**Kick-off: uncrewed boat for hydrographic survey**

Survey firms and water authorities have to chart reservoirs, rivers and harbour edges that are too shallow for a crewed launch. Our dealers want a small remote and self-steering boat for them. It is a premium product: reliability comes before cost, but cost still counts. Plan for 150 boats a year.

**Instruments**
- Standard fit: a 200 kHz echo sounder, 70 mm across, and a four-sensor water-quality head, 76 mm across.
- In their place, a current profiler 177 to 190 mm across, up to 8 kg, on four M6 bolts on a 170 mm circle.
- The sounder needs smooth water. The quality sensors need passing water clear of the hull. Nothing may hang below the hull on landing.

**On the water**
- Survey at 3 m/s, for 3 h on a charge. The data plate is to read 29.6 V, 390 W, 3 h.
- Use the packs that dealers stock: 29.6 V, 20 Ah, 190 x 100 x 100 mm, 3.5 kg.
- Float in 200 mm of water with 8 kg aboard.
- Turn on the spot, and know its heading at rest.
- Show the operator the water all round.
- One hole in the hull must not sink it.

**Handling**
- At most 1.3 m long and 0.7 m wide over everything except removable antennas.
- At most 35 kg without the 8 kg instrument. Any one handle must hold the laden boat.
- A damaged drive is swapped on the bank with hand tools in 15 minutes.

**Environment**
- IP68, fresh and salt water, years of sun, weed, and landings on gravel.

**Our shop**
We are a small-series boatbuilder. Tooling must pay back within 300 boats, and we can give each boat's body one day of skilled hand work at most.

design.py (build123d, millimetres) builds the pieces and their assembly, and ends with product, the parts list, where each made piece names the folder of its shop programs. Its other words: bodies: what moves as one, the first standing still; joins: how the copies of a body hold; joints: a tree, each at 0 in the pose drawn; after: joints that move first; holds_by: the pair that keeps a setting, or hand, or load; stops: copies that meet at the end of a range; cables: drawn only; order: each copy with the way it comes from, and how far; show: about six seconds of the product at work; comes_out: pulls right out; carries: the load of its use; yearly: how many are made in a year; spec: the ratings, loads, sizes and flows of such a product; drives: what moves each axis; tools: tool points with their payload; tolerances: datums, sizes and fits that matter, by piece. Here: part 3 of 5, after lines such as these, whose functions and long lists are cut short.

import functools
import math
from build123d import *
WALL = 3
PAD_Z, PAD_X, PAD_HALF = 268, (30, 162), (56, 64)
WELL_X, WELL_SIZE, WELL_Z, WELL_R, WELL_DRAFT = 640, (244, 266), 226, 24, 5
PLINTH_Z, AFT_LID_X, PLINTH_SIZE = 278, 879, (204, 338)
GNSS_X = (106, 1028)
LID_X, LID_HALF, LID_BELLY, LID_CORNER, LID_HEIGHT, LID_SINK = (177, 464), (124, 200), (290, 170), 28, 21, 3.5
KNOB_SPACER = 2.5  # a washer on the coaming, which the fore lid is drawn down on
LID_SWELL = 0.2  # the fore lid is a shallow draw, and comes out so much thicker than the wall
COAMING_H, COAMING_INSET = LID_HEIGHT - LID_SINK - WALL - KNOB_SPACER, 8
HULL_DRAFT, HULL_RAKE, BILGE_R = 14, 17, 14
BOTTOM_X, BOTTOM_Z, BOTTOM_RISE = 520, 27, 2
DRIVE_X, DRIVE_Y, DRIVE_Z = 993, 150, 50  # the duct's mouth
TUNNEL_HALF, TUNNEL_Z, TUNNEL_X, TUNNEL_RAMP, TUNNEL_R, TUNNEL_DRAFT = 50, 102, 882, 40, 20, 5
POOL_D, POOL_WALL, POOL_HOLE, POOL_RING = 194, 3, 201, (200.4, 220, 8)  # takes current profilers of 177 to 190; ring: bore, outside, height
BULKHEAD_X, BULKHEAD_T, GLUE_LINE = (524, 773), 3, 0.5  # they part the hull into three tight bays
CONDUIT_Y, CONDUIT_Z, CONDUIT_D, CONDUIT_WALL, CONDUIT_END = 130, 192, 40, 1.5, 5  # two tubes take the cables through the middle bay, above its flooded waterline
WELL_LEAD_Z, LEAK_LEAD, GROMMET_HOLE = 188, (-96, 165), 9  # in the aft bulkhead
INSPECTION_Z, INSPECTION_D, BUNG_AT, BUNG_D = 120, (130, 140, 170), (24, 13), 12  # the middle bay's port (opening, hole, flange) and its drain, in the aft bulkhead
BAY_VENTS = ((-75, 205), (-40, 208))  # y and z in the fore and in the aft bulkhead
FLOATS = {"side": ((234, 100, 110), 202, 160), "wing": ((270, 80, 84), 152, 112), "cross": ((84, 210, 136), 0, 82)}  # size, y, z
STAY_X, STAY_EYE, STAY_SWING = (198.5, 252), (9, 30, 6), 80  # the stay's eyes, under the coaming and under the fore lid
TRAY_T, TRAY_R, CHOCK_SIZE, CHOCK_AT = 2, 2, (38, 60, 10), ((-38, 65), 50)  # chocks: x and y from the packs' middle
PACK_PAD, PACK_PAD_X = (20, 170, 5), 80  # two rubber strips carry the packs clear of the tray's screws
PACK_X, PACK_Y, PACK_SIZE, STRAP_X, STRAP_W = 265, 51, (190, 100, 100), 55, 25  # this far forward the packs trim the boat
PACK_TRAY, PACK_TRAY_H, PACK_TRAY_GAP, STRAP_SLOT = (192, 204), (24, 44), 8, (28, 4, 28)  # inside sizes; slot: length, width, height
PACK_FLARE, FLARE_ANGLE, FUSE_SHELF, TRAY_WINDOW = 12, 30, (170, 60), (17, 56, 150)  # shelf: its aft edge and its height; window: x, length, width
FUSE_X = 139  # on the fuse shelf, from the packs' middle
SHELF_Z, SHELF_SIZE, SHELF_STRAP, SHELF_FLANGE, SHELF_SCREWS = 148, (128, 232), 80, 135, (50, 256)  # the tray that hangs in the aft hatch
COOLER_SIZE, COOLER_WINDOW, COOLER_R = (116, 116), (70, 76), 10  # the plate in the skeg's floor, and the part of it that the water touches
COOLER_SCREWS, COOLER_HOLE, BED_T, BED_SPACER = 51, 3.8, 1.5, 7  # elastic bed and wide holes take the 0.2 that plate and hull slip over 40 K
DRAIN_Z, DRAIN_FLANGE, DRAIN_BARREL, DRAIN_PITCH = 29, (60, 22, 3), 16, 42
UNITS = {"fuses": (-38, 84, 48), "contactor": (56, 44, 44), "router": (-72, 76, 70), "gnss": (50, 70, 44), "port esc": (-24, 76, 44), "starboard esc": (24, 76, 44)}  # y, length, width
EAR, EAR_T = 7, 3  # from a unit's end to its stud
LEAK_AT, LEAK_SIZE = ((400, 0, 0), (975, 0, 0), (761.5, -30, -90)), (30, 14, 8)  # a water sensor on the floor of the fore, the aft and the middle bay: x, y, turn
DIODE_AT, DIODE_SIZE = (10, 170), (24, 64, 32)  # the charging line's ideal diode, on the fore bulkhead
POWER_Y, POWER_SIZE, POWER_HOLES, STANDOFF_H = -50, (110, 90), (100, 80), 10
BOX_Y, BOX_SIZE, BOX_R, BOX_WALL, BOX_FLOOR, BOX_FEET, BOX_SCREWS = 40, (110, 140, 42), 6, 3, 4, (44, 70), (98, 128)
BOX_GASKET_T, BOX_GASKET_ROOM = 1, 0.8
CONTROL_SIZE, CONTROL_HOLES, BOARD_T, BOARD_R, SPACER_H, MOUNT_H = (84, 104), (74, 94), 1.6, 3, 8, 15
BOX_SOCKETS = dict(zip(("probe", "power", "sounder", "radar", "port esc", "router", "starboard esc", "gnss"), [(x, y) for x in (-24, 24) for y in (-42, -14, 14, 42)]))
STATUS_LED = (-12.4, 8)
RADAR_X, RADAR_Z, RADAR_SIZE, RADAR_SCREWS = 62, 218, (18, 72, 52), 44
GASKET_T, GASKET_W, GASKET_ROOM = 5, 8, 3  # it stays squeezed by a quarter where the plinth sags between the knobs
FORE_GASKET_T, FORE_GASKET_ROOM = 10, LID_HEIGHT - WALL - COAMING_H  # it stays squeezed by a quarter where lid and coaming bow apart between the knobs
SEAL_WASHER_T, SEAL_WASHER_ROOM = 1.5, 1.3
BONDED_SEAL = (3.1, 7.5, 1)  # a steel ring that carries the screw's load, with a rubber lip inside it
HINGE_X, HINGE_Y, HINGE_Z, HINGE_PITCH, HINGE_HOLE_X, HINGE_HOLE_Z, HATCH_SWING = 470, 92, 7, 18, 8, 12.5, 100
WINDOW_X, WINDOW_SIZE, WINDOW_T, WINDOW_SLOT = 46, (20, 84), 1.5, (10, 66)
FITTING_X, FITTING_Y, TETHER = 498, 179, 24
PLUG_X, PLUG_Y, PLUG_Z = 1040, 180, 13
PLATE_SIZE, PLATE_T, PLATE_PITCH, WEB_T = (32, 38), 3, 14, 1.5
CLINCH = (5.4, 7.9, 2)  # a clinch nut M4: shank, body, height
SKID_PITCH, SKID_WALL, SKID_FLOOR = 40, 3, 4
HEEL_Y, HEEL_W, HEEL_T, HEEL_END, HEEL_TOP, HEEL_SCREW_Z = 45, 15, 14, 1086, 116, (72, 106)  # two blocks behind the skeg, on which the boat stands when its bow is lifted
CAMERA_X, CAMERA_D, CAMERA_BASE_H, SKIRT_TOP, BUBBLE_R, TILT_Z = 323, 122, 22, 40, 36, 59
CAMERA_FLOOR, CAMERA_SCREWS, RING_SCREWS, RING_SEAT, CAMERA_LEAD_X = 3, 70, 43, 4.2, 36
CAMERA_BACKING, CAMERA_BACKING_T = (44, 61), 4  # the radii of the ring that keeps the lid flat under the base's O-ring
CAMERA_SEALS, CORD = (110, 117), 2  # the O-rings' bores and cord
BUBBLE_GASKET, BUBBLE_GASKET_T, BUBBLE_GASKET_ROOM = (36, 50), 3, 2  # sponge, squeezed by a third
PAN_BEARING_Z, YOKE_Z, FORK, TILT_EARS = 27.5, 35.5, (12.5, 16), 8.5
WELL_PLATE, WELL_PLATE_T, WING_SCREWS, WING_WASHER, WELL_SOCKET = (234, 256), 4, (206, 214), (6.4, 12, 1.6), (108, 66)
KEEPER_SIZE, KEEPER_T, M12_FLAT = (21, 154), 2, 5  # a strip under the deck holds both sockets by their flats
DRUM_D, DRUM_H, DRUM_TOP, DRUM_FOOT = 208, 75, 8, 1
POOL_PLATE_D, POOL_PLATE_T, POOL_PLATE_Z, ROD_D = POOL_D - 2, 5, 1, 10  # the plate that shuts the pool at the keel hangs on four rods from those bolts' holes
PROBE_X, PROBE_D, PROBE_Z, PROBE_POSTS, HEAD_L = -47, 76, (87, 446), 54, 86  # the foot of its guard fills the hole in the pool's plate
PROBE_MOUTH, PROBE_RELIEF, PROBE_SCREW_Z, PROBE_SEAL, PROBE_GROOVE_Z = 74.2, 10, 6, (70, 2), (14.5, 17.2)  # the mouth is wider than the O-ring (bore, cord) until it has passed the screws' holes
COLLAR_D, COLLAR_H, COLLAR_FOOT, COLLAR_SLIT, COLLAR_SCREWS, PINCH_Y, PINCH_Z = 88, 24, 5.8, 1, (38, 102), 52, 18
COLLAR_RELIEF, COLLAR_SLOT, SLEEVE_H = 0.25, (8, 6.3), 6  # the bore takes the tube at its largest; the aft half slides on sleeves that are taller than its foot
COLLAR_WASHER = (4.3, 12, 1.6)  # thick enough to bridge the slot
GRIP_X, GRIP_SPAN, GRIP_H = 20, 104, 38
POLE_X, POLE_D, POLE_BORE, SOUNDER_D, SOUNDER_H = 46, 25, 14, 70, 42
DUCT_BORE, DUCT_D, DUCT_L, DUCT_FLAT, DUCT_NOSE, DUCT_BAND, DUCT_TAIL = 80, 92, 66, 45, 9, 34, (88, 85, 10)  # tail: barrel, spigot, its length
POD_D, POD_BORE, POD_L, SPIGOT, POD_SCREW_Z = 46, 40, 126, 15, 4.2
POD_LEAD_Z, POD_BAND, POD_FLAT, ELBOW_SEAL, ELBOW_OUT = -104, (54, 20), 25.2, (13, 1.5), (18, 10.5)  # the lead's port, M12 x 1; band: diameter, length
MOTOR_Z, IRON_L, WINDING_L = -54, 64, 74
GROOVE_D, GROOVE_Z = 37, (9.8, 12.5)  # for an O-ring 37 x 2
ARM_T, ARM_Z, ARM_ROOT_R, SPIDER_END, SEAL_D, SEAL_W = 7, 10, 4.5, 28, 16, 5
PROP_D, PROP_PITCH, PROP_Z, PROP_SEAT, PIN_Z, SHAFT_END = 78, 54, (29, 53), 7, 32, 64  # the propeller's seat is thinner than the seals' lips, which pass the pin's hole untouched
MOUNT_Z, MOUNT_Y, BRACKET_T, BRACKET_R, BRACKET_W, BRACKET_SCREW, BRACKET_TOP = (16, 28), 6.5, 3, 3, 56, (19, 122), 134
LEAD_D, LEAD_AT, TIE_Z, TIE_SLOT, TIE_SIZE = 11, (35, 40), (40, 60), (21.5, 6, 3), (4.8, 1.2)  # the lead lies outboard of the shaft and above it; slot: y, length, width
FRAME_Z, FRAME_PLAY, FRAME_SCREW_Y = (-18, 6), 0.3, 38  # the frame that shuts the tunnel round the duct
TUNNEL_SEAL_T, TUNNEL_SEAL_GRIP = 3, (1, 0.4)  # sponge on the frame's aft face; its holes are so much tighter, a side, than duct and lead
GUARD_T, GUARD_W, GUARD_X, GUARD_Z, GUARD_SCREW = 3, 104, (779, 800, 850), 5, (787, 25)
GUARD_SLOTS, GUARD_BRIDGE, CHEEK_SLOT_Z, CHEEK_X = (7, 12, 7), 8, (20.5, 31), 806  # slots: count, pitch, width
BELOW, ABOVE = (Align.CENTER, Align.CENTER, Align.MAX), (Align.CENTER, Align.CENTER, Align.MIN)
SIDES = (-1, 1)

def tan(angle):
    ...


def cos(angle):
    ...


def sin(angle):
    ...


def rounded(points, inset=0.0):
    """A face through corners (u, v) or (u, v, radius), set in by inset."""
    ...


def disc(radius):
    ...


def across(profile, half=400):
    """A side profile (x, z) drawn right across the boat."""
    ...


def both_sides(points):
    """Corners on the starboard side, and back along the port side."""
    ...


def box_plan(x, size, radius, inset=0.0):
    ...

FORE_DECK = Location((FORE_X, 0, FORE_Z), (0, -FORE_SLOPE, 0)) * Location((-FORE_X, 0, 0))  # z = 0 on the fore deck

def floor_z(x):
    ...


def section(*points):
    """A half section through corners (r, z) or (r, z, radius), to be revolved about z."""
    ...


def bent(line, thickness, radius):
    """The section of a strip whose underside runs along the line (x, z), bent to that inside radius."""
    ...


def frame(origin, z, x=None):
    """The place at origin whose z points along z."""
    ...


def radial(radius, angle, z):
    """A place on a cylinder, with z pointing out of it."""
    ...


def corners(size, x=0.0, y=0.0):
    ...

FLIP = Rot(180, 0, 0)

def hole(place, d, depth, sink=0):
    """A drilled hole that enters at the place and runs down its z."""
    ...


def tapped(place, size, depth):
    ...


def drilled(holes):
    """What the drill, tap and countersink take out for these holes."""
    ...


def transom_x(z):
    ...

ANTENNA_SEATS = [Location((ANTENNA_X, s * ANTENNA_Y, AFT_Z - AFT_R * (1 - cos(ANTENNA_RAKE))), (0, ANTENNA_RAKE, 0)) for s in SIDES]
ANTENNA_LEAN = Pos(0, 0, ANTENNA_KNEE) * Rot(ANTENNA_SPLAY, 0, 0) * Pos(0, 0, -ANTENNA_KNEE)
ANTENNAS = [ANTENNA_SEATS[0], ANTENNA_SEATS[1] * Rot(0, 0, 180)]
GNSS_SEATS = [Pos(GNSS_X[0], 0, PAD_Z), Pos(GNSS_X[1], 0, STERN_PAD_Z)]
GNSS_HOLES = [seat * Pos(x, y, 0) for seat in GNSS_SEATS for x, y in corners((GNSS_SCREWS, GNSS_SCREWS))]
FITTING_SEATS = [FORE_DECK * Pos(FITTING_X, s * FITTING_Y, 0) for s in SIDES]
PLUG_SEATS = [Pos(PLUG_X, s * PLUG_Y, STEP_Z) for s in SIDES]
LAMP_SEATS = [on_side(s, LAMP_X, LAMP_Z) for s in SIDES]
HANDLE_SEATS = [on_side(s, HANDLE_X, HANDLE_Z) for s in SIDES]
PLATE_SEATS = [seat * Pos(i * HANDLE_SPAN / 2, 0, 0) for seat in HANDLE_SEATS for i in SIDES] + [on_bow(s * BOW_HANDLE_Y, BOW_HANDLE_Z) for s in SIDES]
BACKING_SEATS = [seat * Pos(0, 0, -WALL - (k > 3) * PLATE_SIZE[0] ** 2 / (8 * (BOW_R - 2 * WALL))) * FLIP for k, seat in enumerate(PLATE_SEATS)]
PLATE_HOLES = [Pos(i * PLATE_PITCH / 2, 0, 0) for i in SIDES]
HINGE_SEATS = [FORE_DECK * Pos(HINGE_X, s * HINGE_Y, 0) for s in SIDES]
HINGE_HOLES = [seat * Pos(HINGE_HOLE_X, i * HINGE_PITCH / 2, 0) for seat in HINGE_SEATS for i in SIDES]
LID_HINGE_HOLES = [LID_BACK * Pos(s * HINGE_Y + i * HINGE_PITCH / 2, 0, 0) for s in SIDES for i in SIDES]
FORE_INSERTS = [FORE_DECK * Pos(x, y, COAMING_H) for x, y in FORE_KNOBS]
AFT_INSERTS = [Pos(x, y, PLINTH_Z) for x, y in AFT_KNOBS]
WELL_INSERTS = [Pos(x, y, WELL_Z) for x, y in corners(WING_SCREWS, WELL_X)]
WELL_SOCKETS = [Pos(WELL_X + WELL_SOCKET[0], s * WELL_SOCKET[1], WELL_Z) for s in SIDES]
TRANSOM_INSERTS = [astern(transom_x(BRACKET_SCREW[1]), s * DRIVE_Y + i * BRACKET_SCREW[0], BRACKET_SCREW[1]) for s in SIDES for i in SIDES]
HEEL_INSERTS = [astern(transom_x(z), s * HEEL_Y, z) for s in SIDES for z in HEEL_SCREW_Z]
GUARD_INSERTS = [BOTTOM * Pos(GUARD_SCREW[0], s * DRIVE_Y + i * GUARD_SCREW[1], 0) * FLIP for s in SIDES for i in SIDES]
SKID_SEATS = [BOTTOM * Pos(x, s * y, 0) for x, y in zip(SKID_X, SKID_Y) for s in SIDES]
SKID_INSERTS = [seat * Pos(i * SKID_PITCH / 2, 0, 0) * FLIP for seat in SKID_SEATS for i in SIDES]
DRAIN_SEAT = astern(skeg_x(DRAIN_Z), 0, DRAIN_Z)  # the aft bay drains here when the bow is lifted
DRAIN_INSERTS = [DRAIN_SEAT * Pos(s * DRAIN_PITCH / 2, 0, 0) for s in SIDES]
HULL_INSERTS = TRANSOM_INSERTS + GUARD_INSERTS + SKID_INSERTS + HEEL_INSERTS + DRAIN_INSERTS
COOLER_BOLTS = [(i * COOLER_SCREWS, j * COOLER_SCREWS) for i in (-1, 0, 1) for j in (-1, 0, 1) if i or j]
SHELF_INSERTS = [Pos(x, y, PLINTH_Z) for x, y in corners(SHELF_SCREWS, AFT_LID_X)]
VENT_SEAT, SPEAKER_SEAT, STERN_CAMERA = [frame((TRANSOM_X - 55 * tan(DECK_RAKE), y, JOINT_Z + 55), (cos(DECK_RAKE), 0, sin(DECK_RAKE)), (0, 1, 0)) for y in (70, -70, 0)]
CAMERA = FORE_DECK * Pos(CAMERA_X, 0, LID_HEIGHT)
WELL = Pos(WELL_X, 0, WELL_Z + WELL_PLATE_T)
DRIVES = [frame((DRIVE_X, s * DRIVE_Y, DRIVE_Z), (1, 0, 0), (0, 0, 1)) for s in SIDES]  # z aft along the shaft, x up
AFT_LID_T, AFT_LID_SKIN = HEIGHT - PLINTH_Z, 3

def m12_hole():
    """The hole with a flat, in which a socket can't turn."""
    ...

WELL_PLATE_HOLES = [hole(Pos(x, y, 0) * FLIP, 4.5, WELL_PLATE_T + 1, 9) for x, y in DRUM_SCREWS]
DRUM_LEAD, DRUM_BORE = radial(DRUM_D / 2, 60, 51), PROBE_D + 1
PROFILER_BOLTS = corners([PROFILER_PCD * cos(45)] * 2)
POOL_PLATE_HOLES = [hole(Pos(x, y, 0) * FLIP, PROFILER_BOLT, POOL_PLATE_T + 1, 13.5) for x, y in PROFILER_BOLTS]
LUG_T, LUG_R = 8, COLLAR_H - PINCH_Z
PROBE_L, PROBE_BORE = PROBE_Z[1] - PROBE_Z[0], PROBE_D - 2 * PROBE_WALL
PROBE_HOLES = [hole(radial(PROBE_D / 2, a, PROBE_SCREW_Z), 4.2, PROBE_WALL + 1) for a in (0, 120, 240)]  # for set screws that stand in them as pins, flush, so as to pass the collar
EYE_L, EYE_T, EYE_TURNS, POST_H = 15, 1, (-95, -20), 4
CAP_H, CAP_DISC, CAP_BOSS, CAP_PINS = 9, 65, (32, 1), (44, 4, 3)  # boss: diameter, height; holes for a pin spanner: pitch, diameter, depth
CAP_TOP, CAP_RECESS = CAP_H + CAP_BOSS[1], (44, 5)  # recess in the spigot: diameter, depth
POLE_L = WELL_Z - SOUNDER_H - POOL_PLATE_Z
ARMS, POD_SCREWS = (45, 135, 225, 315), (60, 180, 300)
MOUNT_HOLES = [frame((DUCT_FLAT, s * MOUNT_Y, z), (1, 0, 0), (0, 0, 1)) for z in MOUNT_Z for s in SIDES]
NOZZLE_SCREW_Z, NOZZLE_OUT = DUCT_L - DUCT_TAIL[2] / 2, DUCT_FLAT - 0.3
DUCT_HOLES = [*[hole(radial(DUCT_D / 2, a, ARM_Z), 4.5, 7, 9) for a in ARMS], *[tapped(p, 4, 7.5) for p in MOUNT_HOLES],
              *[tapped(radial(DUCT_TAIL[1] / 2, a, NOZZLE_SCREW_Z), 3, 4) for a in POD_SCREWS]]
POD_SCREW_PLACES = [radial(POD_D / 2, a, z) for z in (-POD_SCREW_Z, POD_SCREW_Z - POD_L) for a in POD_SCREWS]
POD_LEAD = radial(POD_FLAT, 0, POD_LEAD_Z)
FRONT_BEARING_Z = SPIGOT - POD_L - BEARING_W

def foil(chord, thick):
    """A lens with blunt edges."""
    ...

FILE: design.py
def make_propeller(hand):
    """Three blades of even pitch; hand 1 is right-handed, and drives ahead when it turns clockwise from astern. Its nut is only snug: the pin takes torque and thrust."""
    blade = [(8, 19, 5.4), (17, 26, 4.2), (26, 30, 3), (33, 28, 2.2), (39.5, 17, 1.6)]  # radius, chord, thickness
    with BuildPart() as propeller:
        revolve(section((0, PROP_Z[0]), (13, PROP_Z[0]), (12.5, PROP_Z[0] + 14, 30), (8, PROP_Z[1]), (0, PROP_Z[1])), Axis.Z)
        for turn in (90, 210, 330):
            foils = []
            for r, chord, thick in blade:
                lead = hand * math.degrees(math.atan(PROP_PITCH / (2 * math.pi * r)))
                foils.append(Rot(0, 0, turn) * frame((r, 0, sum(PROP_Z) / 2), (1, 0, 0), (0, cos(lead), sin(lead))) * foil(chord, thick))
            loft(foils)
        Cylinder(PROP_D / 2, 2 * SHAFT_END, mode=Mode.INTERSECT)
        Cylinder(PROP_SEAT / 2 + 0.1, 2 * SHAFT_END, mode=Mode.SUBTRACT)
        with Locations((0, 0, PIN_Z + 1.5)):
            Box(17, 3.2, 6, align=BELOW, mode=Mode.SUBTRACT)
    return propeller.part


FRAME_SOLE = GUARD_Z + GUARD_T - DRIVE_Z


def frame_plan():
    """The tunnel's section above the weed guard, about the shaft: x is up. A notch in its sole blunts the toes that the duct's hole leaves."""
    roof, bilge, leg = TUNNEL_Z - DRIVE_Z, floor_z(DRIVE_X) - DRIVE_Z, GUARD_W / 2 - GUARD_T - FRAME_PLAY
    wall = lambda x: TUNNEL_HALF - x * tan(TUNNEL_DRAFT) - FRAME_PLAY
    return rounded(both_sides([(FRAME_SOLE, leg, BRACKET_R + 1), (bilge, leg), (bilge + 4, wall(bilge + 4)), (roof, wall(roof), TUNNEL_R)])) - box_plan(FRAME_SOLE, (4, 46), 0)


def make_tunnel_seal():
    """It hugs duct and lead, and the intake's suction presses it on the frame. The web between its holes is slit with a knife, to let the lead in."""
    with BuildPart() as seal:
        with BuildSketch():
            add(frame_plan())
            Circle(DUCT_D / 2 - TUNNEL_SEAL_GRIP[0], mode=Mode.SUBTRACT)
            with Locations(LEAD_AT[::-1]):
                Circle(LEAD_D / 2 - TUNNEL_SEAL_GRIP[1], mode=Mode.SUBTRACT)
        extrude(amount=TUNNEL_SEAL_T / 2, both=True)
    return seal.part


def make_tunnel_frame():
    """Bonded in the tunnel, it steadies the duct's nose, and carries the weed guard's aft end and the seal that keeps out the air of a dry transom.
    Its x is up and its z runs along the shaft from its own middle: turned round, it serves the other drive."""
    half, bore = (FRAME_Z[1] - FRAME_Z[0]) / 2, DUCT_D / 2 + FRAME_PLAY
    with BuildPart() as horseshoe:
        extrude(frame_plan(), half, both=True)
        revolve(section((0, -half), (bore + 1, -half), (bore, 1 - half), (bore, half - 1), (bore + 1, half), (0, half)), Axis.Z, mode=Mode.SUBTRACT)
        with BuildSketch():
            with Locations((LEAD_AT[1] - 4, LEAD_AT[0] - 3.5)):
                SlotCenterToCenter(math.hypot(8, 7), LEAD_D + 2 * FRAME_PLAY, rotation=math.degrees(math.atan2(7, 8)))
        extrude(amount=half, both=True, mode=Mode.SUBTRACT)
        with Locations([frame((FRAME_SOLE, s * FRAME_SCREW_Y, 0), (-1, 0, 0)) for s in SIDES]):
            Cylinder(2.5, 10, align=BELOW, mode=Mode.SUBTRACT)
    return horseshoe.part


# The bracket and the guard are drawn in the boat's x and z, about the shaft's y
LEG_Z, FRAME_X = DRIVE_Z + DUCT_FLAT, DRIVE_X + sum(FRAME_Z) / 2
BRACKET_LINE = [(DRIVE_X + DUCT_NOSE + 1, LEG_Z), (transom_x(LEG_Z) + BRACKET_T / cos(HULL_RAKE), LEG_Z), (transom_x(BRACKET_TOP) + BRACKET_T / cos(HULL_RAKE), BRACKET_TOP)]
BRACKET_SLOTS = [(DRIVE_X + z, s * TIE_SLOT[0], LEG_Z) for z in TIE_Z for s in SIDES]
GUARD_DROP, GUARD_FLAT = GUARD_T / cos(BOTTOM_RISE), GUARD_W - 2 * (GUARD_T + BRACKET_R)
GUARD_LINE = [(GUARD_X[0], floor_z(GUARD_X[0]) - GUARD_DROP), (GUARD_X[1], floor_z(GUARD_X[1]) - GUARD_DROP), (GUARD_X[2], GUARD_Z), (DRIVE_X - 0.5, GUARD_Z)]
GUARD_NOSE_W, CHEEK_ROOT = GUARD_FLAT - 2, GUARD_X[2] + 6  # the ramp is folded up between the cheeks, whose bends begin behind it


def along(a, b):
    """The place at a on a strip's underside, with x toward b."""
    run = Vector(b[0] - a[0], 0, b[1] - a[1]).normalized()
    return frame((a[0], 0, a[1]), (-run.Z, 0, run.X), run)


def make_drive_bracket():
    with BuildPart() as bracket:
        add(across(bent(BRACKET_LINE, BRACKET_T, BRACKET_R), BRACKET_W / 2))
        with Locations([(DRIVE_X + z, s * MOUNT_Y, LEG_Z) for z in MOUNT_Z for s in SIDES]):
            Cylinder(2.25, 6, mode=Mode.SUBTRACT)
        with Locations(BRACKET_SLOTS):
            Box(*TIE_SLOT[1:], 6, mode=Mode.SUBTRACT)
        with Locations([Pos(0, -DRIVE_Y, 0) * p for p in TRANSOM_INSERTS[2:]]):
            Cylinder(2.9, 6, mode=Mode.SUBTRACT)
    return bracket.part


def make_lead_tie():
    """Through a slot of the bracket and round the lead; its x is up."""
    (y, x), r, slot, top = LEAD_AT, LEAD_D / 2, TIE_SLOT[0] + TIE_SLOT[2] / 2, DUCT_FLAT + BRACKET_T
    loop = [(top, slot), (DUCT_FLAT, slot), (DUCT_FLAT - 0.6, y - r - 1), (x - r, y - r + 1.5, 4), (x - r, y + r, r), (x + r - 1, y + r, 4), (top, BRACKET_W / 2 + 1)]
    with BuildPart() as tie:
        extrude(rounded(loop, -TIE_SIZE[1]) - rounded(loop), TIE_SIZE[0] / 2, both=True)
    return tie.part


def guard_slots():
    """The slots' ends: down the ramp from its upper corner, and in the boat's x along the floor and the cheeks."""
    first, last = CHEEK_ROOT + 3, DRIVE_X + FRAME_Z[0] - 1
    return (9, math.dist(*GUARD_LINE[1:3]) - 9), [(first, (first + last - GUARD_BRIDGE) / 2), ((first + last + GUARD_BRIDGE) / 2, last)]


def slot(ends, v):
    return Pos(0, v) * box_plan(sum(ends) / 2, (ends[1] - ends[0], GUARD_SLOTS[2]), GUARD_SLOTS[2] / 2)


def guard_bars():
    count, pitch, _ = GUARD_SLOTS
    return [(k - count // 2) * pitch for k in range(count)]


def cheek_profile():
    """A cheek from the side, above its bend: it follows the hull's bottom, and reaches forward beside the ramp."""
    top, root, end = lambda x: floor_z(x) - 0.5, GUARD_Z + GUARD_T + BRACKET_R, GUARD_LINE[-1][0]
    outline = rounded([(GUARD_X[2] - 4, root), (end, root), (end, top(end), 3), (CHEEK_X, top(CHEEK_X), 2), (CHEEK_X, top(CHEEK_X) - 5, 2)])
    return outline - [slot(ends, z) for ends in guard_slots()[1] for z in CHEEK_SLOT_Z]


def make_weed_guard():
    """A slotted basket that shuts the intake in from below and from both sides."""
    (ramp, floor), root, end = guard_slots(), GUARD_Z + GUARD_T + BRACKET_R, GUARD_LINE[-1][0]
    trough = bent([(-GUARD_W / 2, root + 1), (-GUARD_W / 2, GUARD_Z), (GUARD_W / 2, GUARD_Z), (GUARD_W / 2, root + 1)], GUARD_T, BRACKET_R)
    with BuildPart() as guard:
        add(across(bent(GUARD_LINE, GUARD_T, BRACKET_R), GUARD_NOSE_W / 2))
        extrude(Plane.YZ.offset(CHEEK_ROOT) * trough, end - CHEEK_ROOT)
        for s in SIDES:
            add(Pos(0, s * (GUARD_W - GUARD_T) / 2, 0) * across(cheek_profile(), GUARD_T / 2))
        for y in guard_bars():
            extrude(along(*GUARD_LINE[1:3]) * slot(ramp, y), GUARD_T + 1, both=True, mode=Mode.SUBTRACT)
            for ends in floor:
                extrude(Pos(0, 0, GUARD_Z) * slot(ends, y), GUARD_T, mode=Mode.SUBTRACT)
        with Locations([(FRAME_X, s * FRAME_SCREW_Y, GUARD_Z) for s in SIDES]):
            Cylinder(2.5, 6, mode=Mode.SUBTRACT)
        with Locations([Pos(0, -DRIVE_Y, 0) * p for p in GUARD_INSERTS[2:]]):
            Cylinder(3.3, 6, mode=Mode.SUBTRACT)
    return guard.part


# ======== Batteries and electronics
def pack_tray_lines():
    """The tray's underside from bow to stern, where it goes on as a shelf for fuses and contactor, and from side to side. Three walls are flared to lead the packs in."""
    (x, y), (front, side) = [size / 2 + TRAY_T for size in PACK_TRAY], PACK_TRAY_H
    out, rise = PACK_FLARE * sin(FLARE_ANGLE), PACK_FLARE * cos(FLARE_ANGLE)
    return ([(-x - out, front + rise), (-x, front), (-x, 0), (x, 0), (x, FUSE_SHELF[1]), FUSE_SHELF],
            [(-y - out, side + rise), (-y, side), (-y, 0), (y, 0), (y, side), (y + out, side + rise)])


def ears(unit):
    """From the middle of a bought unit to each of its two studs."""
    return [s * (UNITS[unit][1] / 2 + EAR) for s in SIDES]


FUSE_STUDS = [(FUSE_X, UNITS[unit][0] + ear, FUSE_SHELF[1]) for unit in ("fuses", "contactor") for ear in ears(unit)]
CHOCKS = [(x, s * CHOCK_AT[1]) for x in CHOCK_AT[0] for s in SIDES]
CHOCK_HOLES = [hole(Pos(0, 0, CHOCK_SIZE[2]), 5, CHOCK_SIZE[2] + 1)]
PACK_Z = TRAY_T + PACK_PAD[2]


def make_tray_chock():
    """Bonded to the hull's floor, with an insert for one of the battery tray's screws."""
    with BuildPart() as chock:
        extrude(box_plan(0, CHOCK_SIZE, 5), CHOCK_SIZE[2])
        add(drilled(CHOCK_HOLES), mode=Mode.SUBTRACT)
    return chock.part


def make_pack_pad():
    with BuildPart() as pad:
        Box(*PACK_PAD, align=ABOVE)
    return pad.part


def make_battery_tray():
    lengthwise, crosswise = pack_tray_lines()
    with BuildPart() as tray:
        add(across(bent(lengthwise, TRAY_T, TRAY_R), PACK_TRAY[1] / 2 - PACK_TRAY_GAP))
        add(Rot(0, 0, 90) * across(bent(crosswise, TRAY_T, TRAY_R), PACK_TRAY[0] / 2 - PACK_TRAY_GAP))
        extrude(box_plan(TRAY_WINDOW[0], TRAY_WINDOW[1:], 10), TRAY_T, mode=Mode.SUBTRACT)
        with Locations([(s * STRAP_X, 0, STRAP_SLOT[2]) for s in SIDES]):
            Box(STRAP_SLOT[0], 2 * PACK_TRAY[1], STRAP_SLOT[1], mode=Mode.SUBTRACT)
        with Locations(FUSE_STUDS):
            Cylinder(2, 6, mode=Mode.SUBTRACT)
        with Locations(CHOCKS):
            Cylinder(2.25, 6, mode=Mode.SUBTRACT)
    return tray.part


def make_battery():
    with BuildPart() as pack:
        Box(*PACK_SIZE, align=ABOVE)
        fillet(pack.edges(), 5)
        with Locations((80, 0, PACK_SIZE[2])):  # its socket
            Box(14, 26, 10, align=ABOVE)
            with Locations((0, 0, 2)):
                Box(9, 21, 8, align=ABOVE, mode=Mode.SUBTRACT)
        add(Pos(0, 0, PACK_SIZE[2]) * across(rounded([(-35, 0), (-29, 0), (-27, 12, 3), (27, 12, 3), (29, 0), (35, 0), (31, 17, 6), (-31, 17, 6)]), 8))
    return pack.part


def make_battery_plug():
    with BuildPart() as plug:
        extrude(box_plan(0, (9, 21), 2), -8)
        extrude(box_plan(0, (11, 23), 2), 14)
    return plug.part

def make_battery_strap():
    y, top, slot = PACK_Y + PACK_SIZE[1] / 2, PACK_Z + PACK_SIZE[2], STRAP_SLOT[2] + STRAP_SLOT[1] / 2
    out = PACK_TRAY[1] / 2 + TRAY_T
    half = [(out, PACK_TRAY_H[1] - 2), (out, slot), (y + 1, slot), (y + 1, top + 1, 6)]
    back = [(y, top, 5), (y, slot - 1), (out + 1, slot - 1), (out + 1, PACK_TRAY_H[1] - 2)]
    mirror_y = lambda points: [(-p[0], *p[1:]) for p in reversed(points)]
    with BuildPart() as strap:
        extrude(Plane.YZ * rounded(half + mirror_y(half) + mirror_y(back) + back), STRAP_W / 2, both=True)
        with Locations((0, 0, top + 1)):  # the buckle
            Box(STRAP_W + 6, 36, 6, align=ABOVE)
    return strap.part


# The electronics tray and the cooling plate are drawn about the middle of the aft hatch
ROUTER_STUDS, GNSS_STUDS, COOLER_STUDS = [[(ear, UNITS[unit][0]) for unit in units for ear in ears(unit)] for units in (("router",), ("gnss",), ("port esc", "starboard esc"))]
BOX_STUDS, STANDOFFS = corners(BOX_FEET, 0, BOX_Y), corners(POWER_HOLES, 0, POWER_Y)
SHELF_DROP, SHELF_HALF = PLINTH_Z - SHELF_Z, SHELF_SIZE[1] / 2
SHELF_LINE = [(-SHELF_FLANGE, SHELF_DROP), (-SHELF_HALF, SHELF_DROP), (-SHELF_HALF, 0), (SHELF_HALF, 0), (SHELF_HALF, SHELF_DROP), (SHELF_FLANGE, SHELF_DROP)]
SHELF_FLOOR = (SHELF_SIZE[0], SHELF_SIZE[1] - 2 * (TRAY_T + TRAY_R + 2))


def make_electronics_tray():
    """A floor on one broad strap. It hangs on the ledges of the aft hatch, and lifts out through it with all that it carries."""
    with BuildPart() as tray:
        add(Rot(0, 0, 90) * across(bent(SHELF_LINE, TRAY_T, TRAY_R), SHELF_STRAP / 2))
        extrude(box_plan(0, SHELF_FLOOR, 6), TRAY_T)
        for places, d in ((ROUTER_STUDS + GNSS_STUDS + BOX_STUDS, 4), (STANDOFFS, 4.2), ([(x, y, SHELF_DROP) for x, y in corners(SHELF_SCREWS)], 5.8)):
            with Locations(places):
                Cylinder(d / 2, 6, mode=Mode.SUBTRACT)
    return tray.part


def make_cooling_plate():
    """Bedded and bolted over a window in the skeg's floor: the speed controllers lie on it in heat paste, and the water runs under it."""
    with BuildPart() as plate:
        extrude(box_plan(0, COOLER_SIZE, COOLER_R), PLATE_T)
        with Locations(COOLER_STUDS):
            Hole(2)
        with Locations(COOLER_BOLTS):
            Hole(COOLER_HOLE / 2)
    return plate.part


def make_cooler_bed():
    """The elastic adhesive under the cooling plate, as thick as the spacers that lie in it."""
    with BuildPart() as bed:
        extrude(box_plan(0, COOLER_SIZE, COOLER_R) - box_plan(0, COOLER_WINDOW, COOLER_R), BED_T)
        with Locations(COOLER_BOLTS):
            Hole(BED_SPACER / 2)
    return bed.part


def make_charge_diode():
    with BuildPart() as diode:
        Box(*DIODE_SIZE, align=(Align.MAX, Align.CENTER, Align.CENTER))
        fillet(diode.edges().filter_by(Axis.X), 4)
    return diode.part


def make_leak_sensor():
    with BuildPart() as sensor:
        extrude(box_plan(0, LEAK_SIZE[:2], 3), LEAK_SIZE[2])
        Box(10, LEAK_SIZE[1], 2, align=ABOVE, mode=Mode.SUBTRACT)
    return sensor.part


def cased(unit, height, round_body=False):
    """A bought unit's case on a foot with two ears."""
    _, length, width = UNITS[unit]
    with BuildPart(mode=Mode.PRIVATE) as case:
        extrude(box_plan(0, (length + 2 * EAR + 10, min(width, 30)), 5), EAR_T)
        extrude(disc(width / 2) if round_body else box_plan(0, (length, width), 4), height)
        with GridLocations(length + 2 * EAR, 0, 2, 1):
            Hole(2.25)
    return case.part


def make_speed_controller():
    with BuildPart() as controller:
        add(cased("port esc", 26))
        with Locations((0, 0, 26)), GridLocations(0, 6, 1, 6):  # fins
            Box(44, 3, 12, mode=Mode.SUBTRACT)
    return controller.part


def make_fuse_block():
    """Its terminals lie under a cover; the wires come out through sleeves."""
    with BuildPart() as block:
        add(cased("fuses", 26))
        with Locations((0, 0, 26)), GridLocations(13, 13, 6, 3):
            Cylinder(4.5, 4, align=ABOVE)
    return block.part


def make_contactor():
    with BuildPart() as contactor:
        add(cased("contactor", 48, True))
        with Locations((0, 0, 48)), GridLocations(0, 22, 1, 2):  # terminals in rubber boots
            Cone(8, 5, 10, align=ABOVE)
    return contactor.part


def make_loudspeaker():
    with BuildPart() as speaker:
        revolve(section((0, -22), (9, -22), (9, -14), (11, -14), (11, 0), (21, 0), (21, 9, 2), (17, 9), (6, 4), (0, 6)), Axis.Z)
    return speaker.part


def make_stern_camera():
    """It shows the water dead astern, which the probe hides from the dome camera."""
    with BuildPart() as camera:
        revolve(section((0, -22), (9, -22), (9, -14), (11, -14), (11, 0), (16, 0), (16, 8, 2), (8, 8), (6, 5), (0, 5)), Axis.Z)
    return camera.part


def make_radio_unit(unit, height, sockets):
    with BuildPart() as radio:
        add(cased(unit, height))
        with Locations((0, 0, height)), GridLocations(UNITS[unit][1] - 24, 14, 2, sockets):
            Cylinder(4, 7, align=ABOVE)
        if unit == "router":  # the stern camera's socket
            with Locations((0, 0, height)):
                Cylinder(4, 7, align=ABOVE)
    return radio.part


def make_board(size, holes):
    with BuildPart() as board:
        extrude(box_plan(0, size, BOARD_R), BOARD_T)
        with Locations(corners(holes)):
            Hole(1.6)
    return board.part


def make_power_board():
    return make_board(POWER_SIZE, POWER_HOLES)


def make_control_board():
    return make_board(CONTROL_SIZE, CONTROL_HOLES)


BOX_HOLES = [*[tapped(Pos(x, y, BOX_SIZE[2]), 3, 8) for x, y in corners(BOX_SCREWS)], *[tapped(Pos(x, y, 0) * FLIP, 3, BOX_FLOOR + 1.5) for x, y in corners(CONTROL_HOLES)],
             *[hole(Pos(x, y, 0) * FLIP, 4.5, BOX_FLOOR + 1) for x, y in corners(BOX_FEET)]]


def box_pocket(inset=0.0):
    x, y = BOX_SIZE[0] / 2 - BOX_WALL, BOX_SIZE[1] / 2 - BOX_WALL
    return rounded(both_sides([(-x, y - 13, 9), (13 - x, y, 9), (x - 13, y, 9), (x, y - 13, 9)]), inset)


def make_controller_box():
    with BuildPart() as box:
        extrude(box_plan(0, BOX_SIZE, BOX_R), BOX_SIZE[2])
        extrude(Pos(0, 0, BOX_FLOOR) * box_pocket(), BOX_SIZE[2], mode=Mode.SUBTRACT)
        add(drilled(BOX_HOLES), mode=Mode.SUBTRACT)
    return box.part


def make_controller_gasket():
    with BuildPart() as gasket:
        extrude(box_plan(0, BOX_SIZE, BOX_R) - box_pocket(1), BOX_GASKET_T)
        with Locations(corners(BOX_SCREWS)):
            Hole(1.6)
    return gasket.part


def make_controller_lid():
    with BuildPart() as lid:
        extrude(box_plan(0, BOX_SIZE, BOX_R), PLATE_T)
        with Locations(corners(BOX_SCREWS)):
            Hole(1.7)
        for place in BOX_SOCKETS.values():
            extrude(Pos(*place) * m12_hole(), PLATE_T, mode=Mode.SUBTRACT)
        with Locations(STATUS_LED):
            Hole(1.6)
    return lid.part


def make_light_pipe():
    reach = BOX_SIZE[2] + BOX_GASKET_ROOM + PLATE_T - BOX_FLOOR - SPACER_H - BOARD_T - 2
    with BuildPart() as pipe:
        revolve(section((0, -reach), (1.5, -reach), (1.5, 0), (2.5, 0), (2.5, 1.5, 1), (0, 1.5)), Axis.Z)
    return pipe.part


def make_rubber_mount():
    with BuildPart() as mount:
        revolve(section((2, 0), (7.5, 0), (7.5, MOUNT_H), (2, MOUNT_H), (2, MOUNT_H - 5.5), (0, MOUNT_H - 5.5), (0, 7), (2, 7)), Axis.Z)
    return mount.part


def make_board_spacer():
    with BuildPart() as spacer:
        with BuildSketch():
            RegularPolygon(2.75, 6, major_radius=False)
        extrude(amount=SPACER_H)
        Cylinder(1.5, BOX_FLOOR, align=BELOW)
        with Locations((0, 0, SPACER_H)):
            Hole(1.5, 6)
    return spacer.part


RADAR_LINE = [(RADAR_X + TRAY_T, RADAR_Z - 14), (RADAR_X + TRAY_T, PAD_Z - WALL - TRAY_T), (GNSS_X[0] - 16, PAD_Z - WALL - TRAY_T)]
RADAR_HOLES = [frame((RADAR_X + TRAY_T, s * RADAR_SCREWS / 2, RADAR_Z), (1, 0, 0), (0, 0, 1)) for s in SIDES]


def make_radar_bracket():
    with BuildPart() as bracket:
        add(across(bent(RADAR_LINE, TRAY_T, TRAY_R), RADAR_SIZE[1] / 2))
        with Locations(RADAR_HOLES):
            Cylinder(2.25, 6, mode=Mode.SUBTRACT)
        with Locations([p * Pos(0, 0, -WALL) for p in GNSS_HOLES[:2]]):
            Cylinder(1.9, 6, mode=Mode.SUBTRACT)
    return bracket.part


def make_radar():
    with BuildPart() as radar:
        Box(*RADAR_SIZE, align=(Align.MAX, Align.CENTER, Align.CENTER))
        fillet(radar.edges().filter_by(Axis.X), 5)
        with GridLocations(0, RADAR_SCREWS, 1, 2):
            Cylinder(2, 16, rotation=(0, 90, 0), mode=Mode.SUBTRACT)
    return radar.part


# ======== Standard parts
@functools.cache
def make_screw(kind, d, length):
    """ISO 7380 button, ISO 4762 cap, ISO 10642 countersunk, ISO 4026 set screw, or a pan-head tapping screw."""
    r, tip = d / 2, [(0, -length), (0.38 * d, -length), (d / 2, 0.12 * d - length)]
    head = {"button": [(r, 0), (0.95 * d, 0), (0.95 * d, 0.1 * d), (0.72 * d, 0.42 * d, 0.6 * d), (0.4 * d, 0.55 * d), (0, 0.55 * d)],
            "cap": [(r, 0), (0.75 * d + 0.5, 0), (0.75 * d + 0.5, d, 0.1 * d), (0, d)], "sunk": [(r, -0.62 * d), (1.12 * d, 0), (0, 0)], "set": [(r, 0), (0, 0)],
            "tapping": [(r, 0), (0.95 * d, 0), (0.95 * d, 0.5 * d), (0.6 * d, 0.8 * d), (0, 0.8 * d)]}[kind]
    with BuildPart(mode=Mode.PRIVATE) as screw:
        revolve(section(*([(0, -length), (0.1 * d, -length), (r, 0.8 * d - length)] if kind == "tapping" else tip), *head), Axis.Z)
        with BuildSketch(Plane.XY.offset(head[-1][1])):
            RegularPolygon(0.35 * d, 6)
        extrude(amount=-0.35 * d, mode=Mode.SUBTRACT)
    return screw.part


@functools.cache
def make_nut(d, flats, height, collar=0.0):
    with BuildPart(mode=Mode.PRIVATE) as nut:
        with BuildSketch():
            RegularPolygon(flats / 2, 6, major_radius=False)
        extrude(amount=height)
        if collar:
            Cylinder(0.46 * flats, height + collar, align=ABOVE)
        Hole(d / 2)
    return nut.part


def make_clinch_nut():
    with BuildPart() as nut:
        Cylinder(CLINCH[1] / 2, CLINCH[2], align=ABOVE)
        Cylinder(CLINCH[0] / 2, 0.9, align=BELOW)
        Hole(2)
    return nut.part


@functools.cache
def make_ring(bore, outside, height):
    """A washer, a bush, or one ring of a bearing."""
    with BuildPart(mode=Mode.PRIVATE) as ring:
        Cylinder(outside / 2, height, align=ABOVE)
        if bore:
            Hole(bore / 2)
    return ring.part


@functools.cache
def make_o_ring(bore, cord):
    with BuildPart(mode=Mode.PRIVATE) as ring:
        Torus((bore + cord) / 2, cord / 2)
    return ring.part


# ======== Where each copy stands
def up(places, z, flip=False):
    return [p * Pos(0, 0, z) * (FLIP if flip else Pos()) for p in places]


def on_drives(*places):
    return [drive * p for drive in DRIVES for p in places]


def mouths(holes):
    return [h["place"] for h in holes]


def floats(name, x):
    """A pair of floats that end at x."""
    size, y, z = FLOATS[name]
    return [Pos(x - size[0] / 2, s * y, z) for s in SIDES]


def on_bulkhead(k, y, z):
    """A place on the fore (0) or the aft (1) bulkhead, on the face that looks into the end bay."""
    return frame((BULKHEAD_X[k] + k * BULKHEAD_T, y, z), (2 * k - 1, 0, 0), (0, 1, 0))


HERE = [Pos()]
VENT_SEATS = [VENT_SEAT, *[on_bulkhead(k, *place) for k, place in enumerate(BAY_VENTS)]]
CONDUITS = [frame((BULKHEAD_X[0] - CONDUIT_END, s * CONDUIT_Y, CONDUIT_Z), (1, 0, 0), (0, 1, 0)) for s in SIDES]
POOL_PLATE = Pos(WELL_X, 0, POOL_PLATE_Z)
PACK_FLOOR = Pos(PACK_X, 0, WALL + CHOCK_SIZE[2])
COOLER = Pos(AFT_LID_X, 0, WALL + BED_T)
UNDER_SHELF = Pos(AFT_LID_X, 0, SHELF_Z)
SHELF = UNDER_SHELF * Pos(0, 0, TRAY_T)
BOX = SHELF * Pos(0, BOX_Y, MOUNT_H)
BOX_LID = BOX * Pos(0, 0, BOX_SIZE[2] + BOX_GASKET_ROOM)
POWER = SHELF * Pos(0, POWER_Y, -STANDOFF_H) * FLIP  # face down under the tray, out of the hatch's drip
CONTROL = BOX * Pos(0, 0, BOX_FLOOR + SPACER_H)
UNIT = {**{name: PACK_FLOOR * Pos(FUSE_X, UNITS[name][0], FUSE_SHELF[1] + TRAY_T) * Rot(0, 0, 90) for name in ("fuses", "contactor")},
        **{name: COOLER * Pos(0, UNITS[name][0], PLATE_T) for name in ("port esc", "starboard esc")},
        "router": SHELF * Pos(0, UNITS["router"][0], 0), "gnss": UNDER_SHELF * Pos(0, UNITS["gnss"][0], 0) * FLIP}
UNIT_EARS = [(place * Pos(ear, 0, 0), PLATE_T if "esc" in name else TRAY_T) for name, place in UNIT.items() for ear in ears(name)]  # each with the thickness of its sheet
M12_SEATS = WELL_SOCKETS + [BOX_LID * Pos(x, y, PLATE_T) for x, y in BOX_SOCKETS.values()]
PLUGS = [seat * frame((0, 0, PLUG_Z), (1, 0, 0), (0, 0, 1)) for seat in PLUG_SEATS]
PLATE_SCREWS = [seat * h for seat in PLATE_SEATS for h in PLATE_HOLES]
TILT = CAMERA * frame((0, 0, TILT_Z), (0, 1, 0), (1, 0, 0))  # z along the tilt axis, toward its motor
TILT_MOTOR = CAMERA * frame((0, FORK[1], TILT_Z), (0, -1, 0), (1, 0, 0))
PROBE = Pos(WELL_X + PROBE_X, 0, PROBE_Z[0])
PROBE_TOP = PROBE * Pos(0, 0, PROBE_L + CAP_H)
LANYARD_POSTS = [PROBE_TOP * Pos(s * PROBE_POSTS / 2, 0, 0) for s in SIDES]
PROBE_SOCKET = PROBE * Pos(0, 0, PROBE_L + CAP_TOP)
COLLAR = WELL * Pos(PROBE_X, 0, DRUM_H)
PINCH = [COLLAR * frame((-COLLAR_SLIT - LUG_T, s * PINCH_Y, PINCH_Z), (-1, 0, 0), (0, 0, 1)) for s in SIDES]
COLLAR_WASHERS = [COLLAR * Pos(x, y, SLEEVE_H if x > 0 else COLLAR_FOOT) for x, y in corners(COLLAR_SCREWS)]
LID_SCREW_SEATS = up([FORE_DECK * p * Pos(0, 0, -LID_SWELL / 2) for p in LID_HINGE_HOLES] + [CAMERA * Pos(x, y, -LID_SWELL - CAMERA_BACKING_T) for x, y in corners((CAMERA_SCREWS, CAMERA_SCREWS))], -WALL, True)
FRAME_INSERTS = [Pos(FRAME_X, s * DRIVE_Y + i * FRAME_SCREW_Y, GUARD_Z + GUARD_T) * FLIP for s in SIDES for i in SIDES]
OUTBOARD = [frame((0, s * DRIVE_Y, DRIVE_Z), (-s, 0, 0), (0, 0, 1)) for s in SIDES]  # x up, y outboard, z along the shaft
BEARINGS = on_drives(Pos(0, 0, FRONT_BEARING_Z), Pos(0, 0, -SPIGOT))

AT = {
    "Bow lamp": [Pos(WINDOW_X, 0, PAD_Z - WALL)], "Nose window": [Pos(WINDOW_X, 0, PAD_Z)], "Well tube": [Pos(WELL_X, 0, 0)], "Well ring": [Pos(WELL_X, 0, z) for z in (WALL, WELL_Z - WALL - POOL_RING[2])],
    "Fore bulkhead": [Location(Plane.YZ.offset(BULKHEAD_X[0]))], "Aft bulkhead": [Location(Plane.YZ.offset(BULKHEAD_X[1]))],
    "Side float": floats("side", BULKHEAD_X[1] + BULKHEAD_T + FLOATS["side"][0][0]), "Wing float": floats("wing", BULKHEAD_X[0]), "Cross float": floats("cross", BULKHEAD_X[0])[:1],
    "Conduit": CONDUITS, "Port gland": CONDUITS[:1], "Starboard gland": CONDUITS[1:], "Bung": [on_bulkhead(1, *BUNG_AT)],
    "Inspection ring": [on_bulkhead(1, 0, INSPECTION_Z)], "Inspection lid": [on_bulkhead(1, 0, INSPECTION_Z)],
    "Bulkhead grommet": [on_bulkhead(1, s * WELL_SOCKET[1], WELL_LEAD_Z) for s in SIDES], "Sensor grommet": [on_bulkhead(1, *LEAK_LEAD)],
    "Skid": SKID_SEATS[:2], "Aft skid": SKID_SEATS[2:], "Skid screw": up(SKID_INSERTS, SKID_FLOOR), "Heel block": [Pos(0, s * HEEL_Y, 0) for s in SIDES], "Heel screw": up(HEEL_INSERTS, HEEL_T),
    "Lid insert": FORE_INSERTS + AFT_INSERTS + WELL_INSERTS, "Hull insert": HULL_INSERTS, "Tray insert": SHELF_INSERTS, "Knob spacer": FORE_INSERTS,
    "Fore lid": [FORE_DECK], "Fore gasket": up([FORE_DECK], COAMING_H + (FORE_GASKET_ROOM - FORE_GASKET_T) / 2), "Fore knob": [p * Pos(0, 0, KNOB_SPACER + WALL) * Rot(0, 0, a) for p, a in zip(FORE_INSERTS, (15, 5, 20, 35))],
    "Aft lid": [Pos(AFT_LID_X, 0, PLINTH_Z)], "Aft gasket": [Pos(AFT_LID_X, 0, PLINTH_Z + (GASKET_ROOM - GASKET_T) / 2)], "Aft knob": [p * Pos(0, 0, AFT_LID_T) * Rot(0, 0, a) for p, a in zip(AFT_INSERTS, (70, 35, 10, 20, 65, 60))],
    "Stay eye": [FORE_DECK * Pos(x, 0, z - WALL - gap) * FLIP for x, z, gap in zip(STAY_X, (COAMING_H, LID_HEIGHT), (0, LID_SWELL))],
    "Deck leaf": HINGE_SEATS, "Lid leaf": HINGE_SEATS, "Hinge backing": [seat * Pos(HINGE_HOLE_X, 0, -WALL - PLATE_T) for seat in HINGE_SEATS],
    "Deck leaf screw": up(HINGE_HOLES, 2.5), "Lid leaf screw": up(LID_SCREW_SEATS[:4], BONDED_SEAL[2]), "Sealing washer": LID_SCREW_SEATS,
    "Side handle": HANDLE_SEATS, "Bow handle": HERE, "Handle plate": up(PLATE_SEATS, WEB_T), "Handle backing": BACKING_SEATS, "Handle screw": up(PLATE_SCREWS, WEB_T + PLATE_T),
    "Handle nut": up([seat * h for seat in BACKING_SEATS for h in PLATE_HOLES], PLATE_T),
    "GNSS antenna": GNSS_SEATS, "GNSS screw": up(GNSS_HOLES, 2.5), "GNSS nut": up(GNSS_HOLES[:2], -WALL - TRAY_T, True) + up(GNSS_HOLES[2:], -WALL - SEAL_WASHER_ROOM, True),
    "GNSS washer": up(GNSS_HOLES[2:], -WALL, True),
    "Antenna socket": ANTENNA_SEATS, "Dust cap": ANTENNA_SEATS, "Socket nut": up(ANTENNA_SEATS + PLUG_SEATS, -WALL - 0.02, True),
    "Antenna foot": ANTENNAS, "Antenna ferrule": [p * ANTENNA_LEAN for p in ANTENNAS], "Antenna rod": [p * ANTENNA_LEAN for p in ANTENNAS],
    "Power switch": FITTING_SEATS[:1], "Switch bezel": FITTING_SEATS[:1], "Charging socket": FITTING_SEATS[1:], "Socket bezel": FITTING_SEATS[1:], "Fitting cap": FITTING_SEATS,
    "Fitting nut": up(FITTING_SEATS + [SPEAKER_SEAT, STERN_CAMERA], -WALL, True), "Tether screw": [p * Pos(-TETHER, 0, 1.5) for p in FITTING_SEATS], "Tether nut": [p * Pos(-TETHER, 0, -WALL) * FLIP for p in FITTING_SEATS],
    "Drive socket": PLUG_SEATS, "Plug ring": PLUGS, "Drive plug": PLUGS, "Lamp bezel": LAMP_SEATS, "Lamp lens": LAMP_SEATS,
    "Membrane vent": VENT_SEATS, "Vent nut": up(VENT_SEATS[:1], -WALL, True) + up(VENT_SEATS[1:], -BULKHEAD_T, True),
    "Drain socket": [DRAIN_SEAT], "Drain screw": up(DRAIN_INSERTS, DRAIN_FLANGE[2]), "Drain plug": up([DRAIN_SEAT], DRAIN_FLANGE[2]),
    "M12 socket": M12_SEATS, "M12 nut": up(M12_SEATS[:2], -WALL - KEEPER_T, True) + up(M12_SEATS[2:], -PLATE_T, True), "M12 plug": M12_SEATS, "Socket keeper": [Pos(WELL_X, 0, WELL_Z - WALL - KEEPER_T)],
    "Radar bracket": HERE, "Radar": [Pos(RADAR_X, 0, RADAR_Z)], "Radar screw": RADAR_HOLES,
    # camera
    "Lead grommet": [CAMERA * Pos(CAMERA_LEAD_X, 0, -WALL) * FLIP], "Camera base": [CAMERA], "Camera skirt": [CAMERA], "Camera ring": [CAMERA], "Camera bubble": [CAMERA], "Bubble gasket": up([CAMERA], SKIRT_TOP - BUBBLE_GASKET_ROOM),
    "Base O-ring": up([CAMERA], 0.3 * CORD), "Skirt O-ring": up([CAMERA], CAMERA_BASE_H + 0.3 * CORD),
    "Camera insert": [CAMERA * Pos(x, y, CAMERA_BASE_H) * FLIP for x, y in corners((CAMERA_SCREWS, CAMERA_SCREWS))],
    "Camera screw": up(LID_SCREW_SEATS[4:], BONDED_SEAL[2]), "Camera backing": up([CAMERA], -WALL - LID_SWELL - CAMERA_BACKING_T),
    "Ring screw": [CAMERA * Rot(0, 0, a) * Pos(RING_SCREWS, 0, SKIRT_TOP - RING_SEAT) * FLIP for a in range(0, 360, 90)], "Camera board": [CAMERA * Pos(-38, 0, CAMERA_FLOOR)],
    "Pan motor": up([CAMERA], CAMERA_BASE_H), "Pan motor output": up([CAMERA], CAMERA_BASE_H), "Pan motor screw": [CAMERA * Pos(0, s * 7.5, 24.5) for s in SIDES],
    "Pan bearing outer ring": up([CAMERA], PAN_BEARING_Z), "Pan bearing inner ring": up([CAMERA], PAN_BEARING_Z), "Pan yoke": [CAMERA], "Camera shroud": [CAMERA],
    "Tilt motor": [TILT_MOTOR], "Tilt motor output": [TILT_MOTOR], "Tilt motor screw": [TILT_MOTOR * Pos(0, s * TILT_EARS, -1) * FLIP for s in SIDES],
    "Tilt cradle": [TILT], "Tilt pin": up([TILT], -8, True), "Camera module": [CAMERA * frame((0, 0, TILT_Z), (-1, 0, 0), (0, 0, 1))],
    # well
    "Well plate": up([WELL], -WELL_PLATE_T), "Wing washer": up(WELL_INSERTS, WELL_PLATE_T),
    "Wing screw": [p * Pos(0, 0, WELL_PLATE_T + WING_WASHER[2]) * Rot(0, 0, a) for p, a in zip(WELL_INSERTS, (0, 70, 10, 0))], "Drum": [WELL], "Drum grommet": [WELL * DRUM_LEAD],
    "Drum screw": [WELL * Pos(0, 0, -WELL_PLATE_T) * p for p in mouths(WELL_PLATE_HOLES)], "Drum handle": [WELL * Pos(GRIP_X, 0, DRUM_H)],
    "Drum handle screw": [WELL * Pos(GRIP_X, s * GRIP_SPAN / 2, DRUM_H - DRUM_TOP) * FLIP for s in SIDES], "Collar half": [COLLAR, COLLAR * Rot(0, 0, 180)],
    "Collar sleeve": up(COLLAR_WASHERS[2:], -SLEEVE_H), "Collar washer": COLLAR_WASHERS, "Collar screw": up(COLLAR_WASHERS, COLLAR_WASHER[2]),
    "Pinch screw": PINCH, "Pinch nut": up(PINCH, -2 * (COLLAR_SLIT + LUG_T), True),
    "Probe tube": [PROBE], "Probe cap": up([PROBE], PROBE_L), "Sensor head": [PROBE], "Probe O-ring": up([PROBE], sum(PROBE_GROOVE_Z) / 2), "Probe screw": [PROBE * p for p in up(mouths(PROBE_HOLES), -0.1)],
    "Probe socket": [PROBE_SOCKET], "Probe plug": [PROBE_SOCKET], "Lanyard spacer": up(LANYARD_POSTS, EYE_T), "Lanyard screw": up(LANYARD_POSTS, EYE_T + POST_H),
    "Sounder pole": [Pos(WELL_X + POLE_X, 0, WELL_Z)], "Pole nut": [WELL * Pos(POLE_X, 0, 0)], "Echo sounder": [Pos(WELL_X + POLE_X, 0, WELL_Z - POLE_L)],
    "Pool plate": [POOL_PLATE], "Pool rod": [POOL_PLATE * Pos(x, y, POOL_PLATE_T) for x, y in PROFILER_BOLTS], "Rod screw": [WELL * Pos(x, y, 0) for x, y in PROFILER_BOLTS],
    "Pool plate screw": [POOL_PLATE * p for p in mouths(POOL_PLATE_HOLES)], "Lanyard eye": [post * Rot(0, 0, a) for post, a in zip(LANYARD_POSTS, EYE_TURNS)],
    # drives
    "Duct": DRIVES, "Nozzle": DRIVES, "Motor pod": DRIVES, "Spider": DRIVES, "Nose cap": up(DRIVES, -POD_L, True), "Drive shaft": DRIVES,
    "Port propeller": DRIVES[:1], "Starboard propeller": DRIVES[1:], "Stator": up(DRIVES, MOTOR_Z), "Rotor": up(DRIVES, MOTOR_Z),
    "Shaft bearing outer ring": BEARINGS, "Shaft bearing inner ring": BEARINGS,
    "Shaft seal": on_drives(*[Pos(0, 0, SPIDER_END - k * SEAL_W - 0.5) for k in (2, 1)]),  # both lips face the water, with grease between them
    "Pod O-ring": on_drives(Pos(0, 0, -sum(GROOVE_Z) / 2), Pos(0, 0, sum(GROOVE_Z) / 2 - POD_L)), "Cable elbow": on_drives(POD_LEAD), "Elbow O-ring": up(on_drives(POD_LEAD), 0.3 * ELBOW_SEAL[1]),
    "Drive pin": on_drives(radial(-8, 0, PIN_Z)), "Propeller washer": up(DRIVES, PROP_Z[1]), "Propeller nut": up(DRIVES, PROP_Z[1] + 1.6),

    "Pod screw": on_drives(*POD_SCREW_PLACES), "Arm screw": on_drives(*mouths(DUCT_HOLES[:4])), "Nozzle screw": on_drives(*[radial(NOZZLE_OUT, a, NOZZLE_SCREW_Z) for a in POD_SCREWS]),
    "Drive bracket": [Pos(0, s * DRIVE_Y, 0) for s in SIDES], "Bracket screw": on_drives(*up(MOUNT_HOLES, BRACKET_T)), "Transom screw": up(TRANSOM_INSERTS, BRACKET_T),
    "Weed guard": [Pos(0, s * DRIVE_Y, 0) for s in SIDES], "Guard screw": up(FRAME_INSERTS, GUARD_T), "Guard hull screw": up(GUARD_INSERTS, GUARD_T),
    "Tunnel frame": [Pos(FRAME_X, 0, 0) * p for p in OUTBOARD], "Tunnel seal": [Pos(DRIVE_X + FRAME_Z[1] + TUNNEL_SEAL_T / 2, 0, 0) * p for p in OUTBOARD],
    "Frame insert": FRAME_INSERTS, "Lead tie": [Pos(DRIVE_X + z, 0, 0) * p for p in OUTBOARD for z in TIE_Z],
    # batteries and electronics
    "Tray chock": [PACK_FLOOR * Pos(x, y, -CHOCK_SIZE[2]) for x, y in CHOCKS], "Chock insert": [PACK_FLOOR * Pos(x, y, 0) for x, y in CHOCKS], "Chock screw": [PACK_FLOOR * Pos(x, y, TRAY_T) for x, y in CHOCKS],
    "Pack pad": [PACK_FLOOR * Pos(s * PACK_PAD_X, 0, TRAY_T) for s in SIDES], "Charge diode": [Pos(BULKHEAD_X[0], *DIODE_AT)], "Leak sensor": [Pos(x, y, WALL) * Rot(0, 0, turn) for x, y, turn in LEAK_AT],
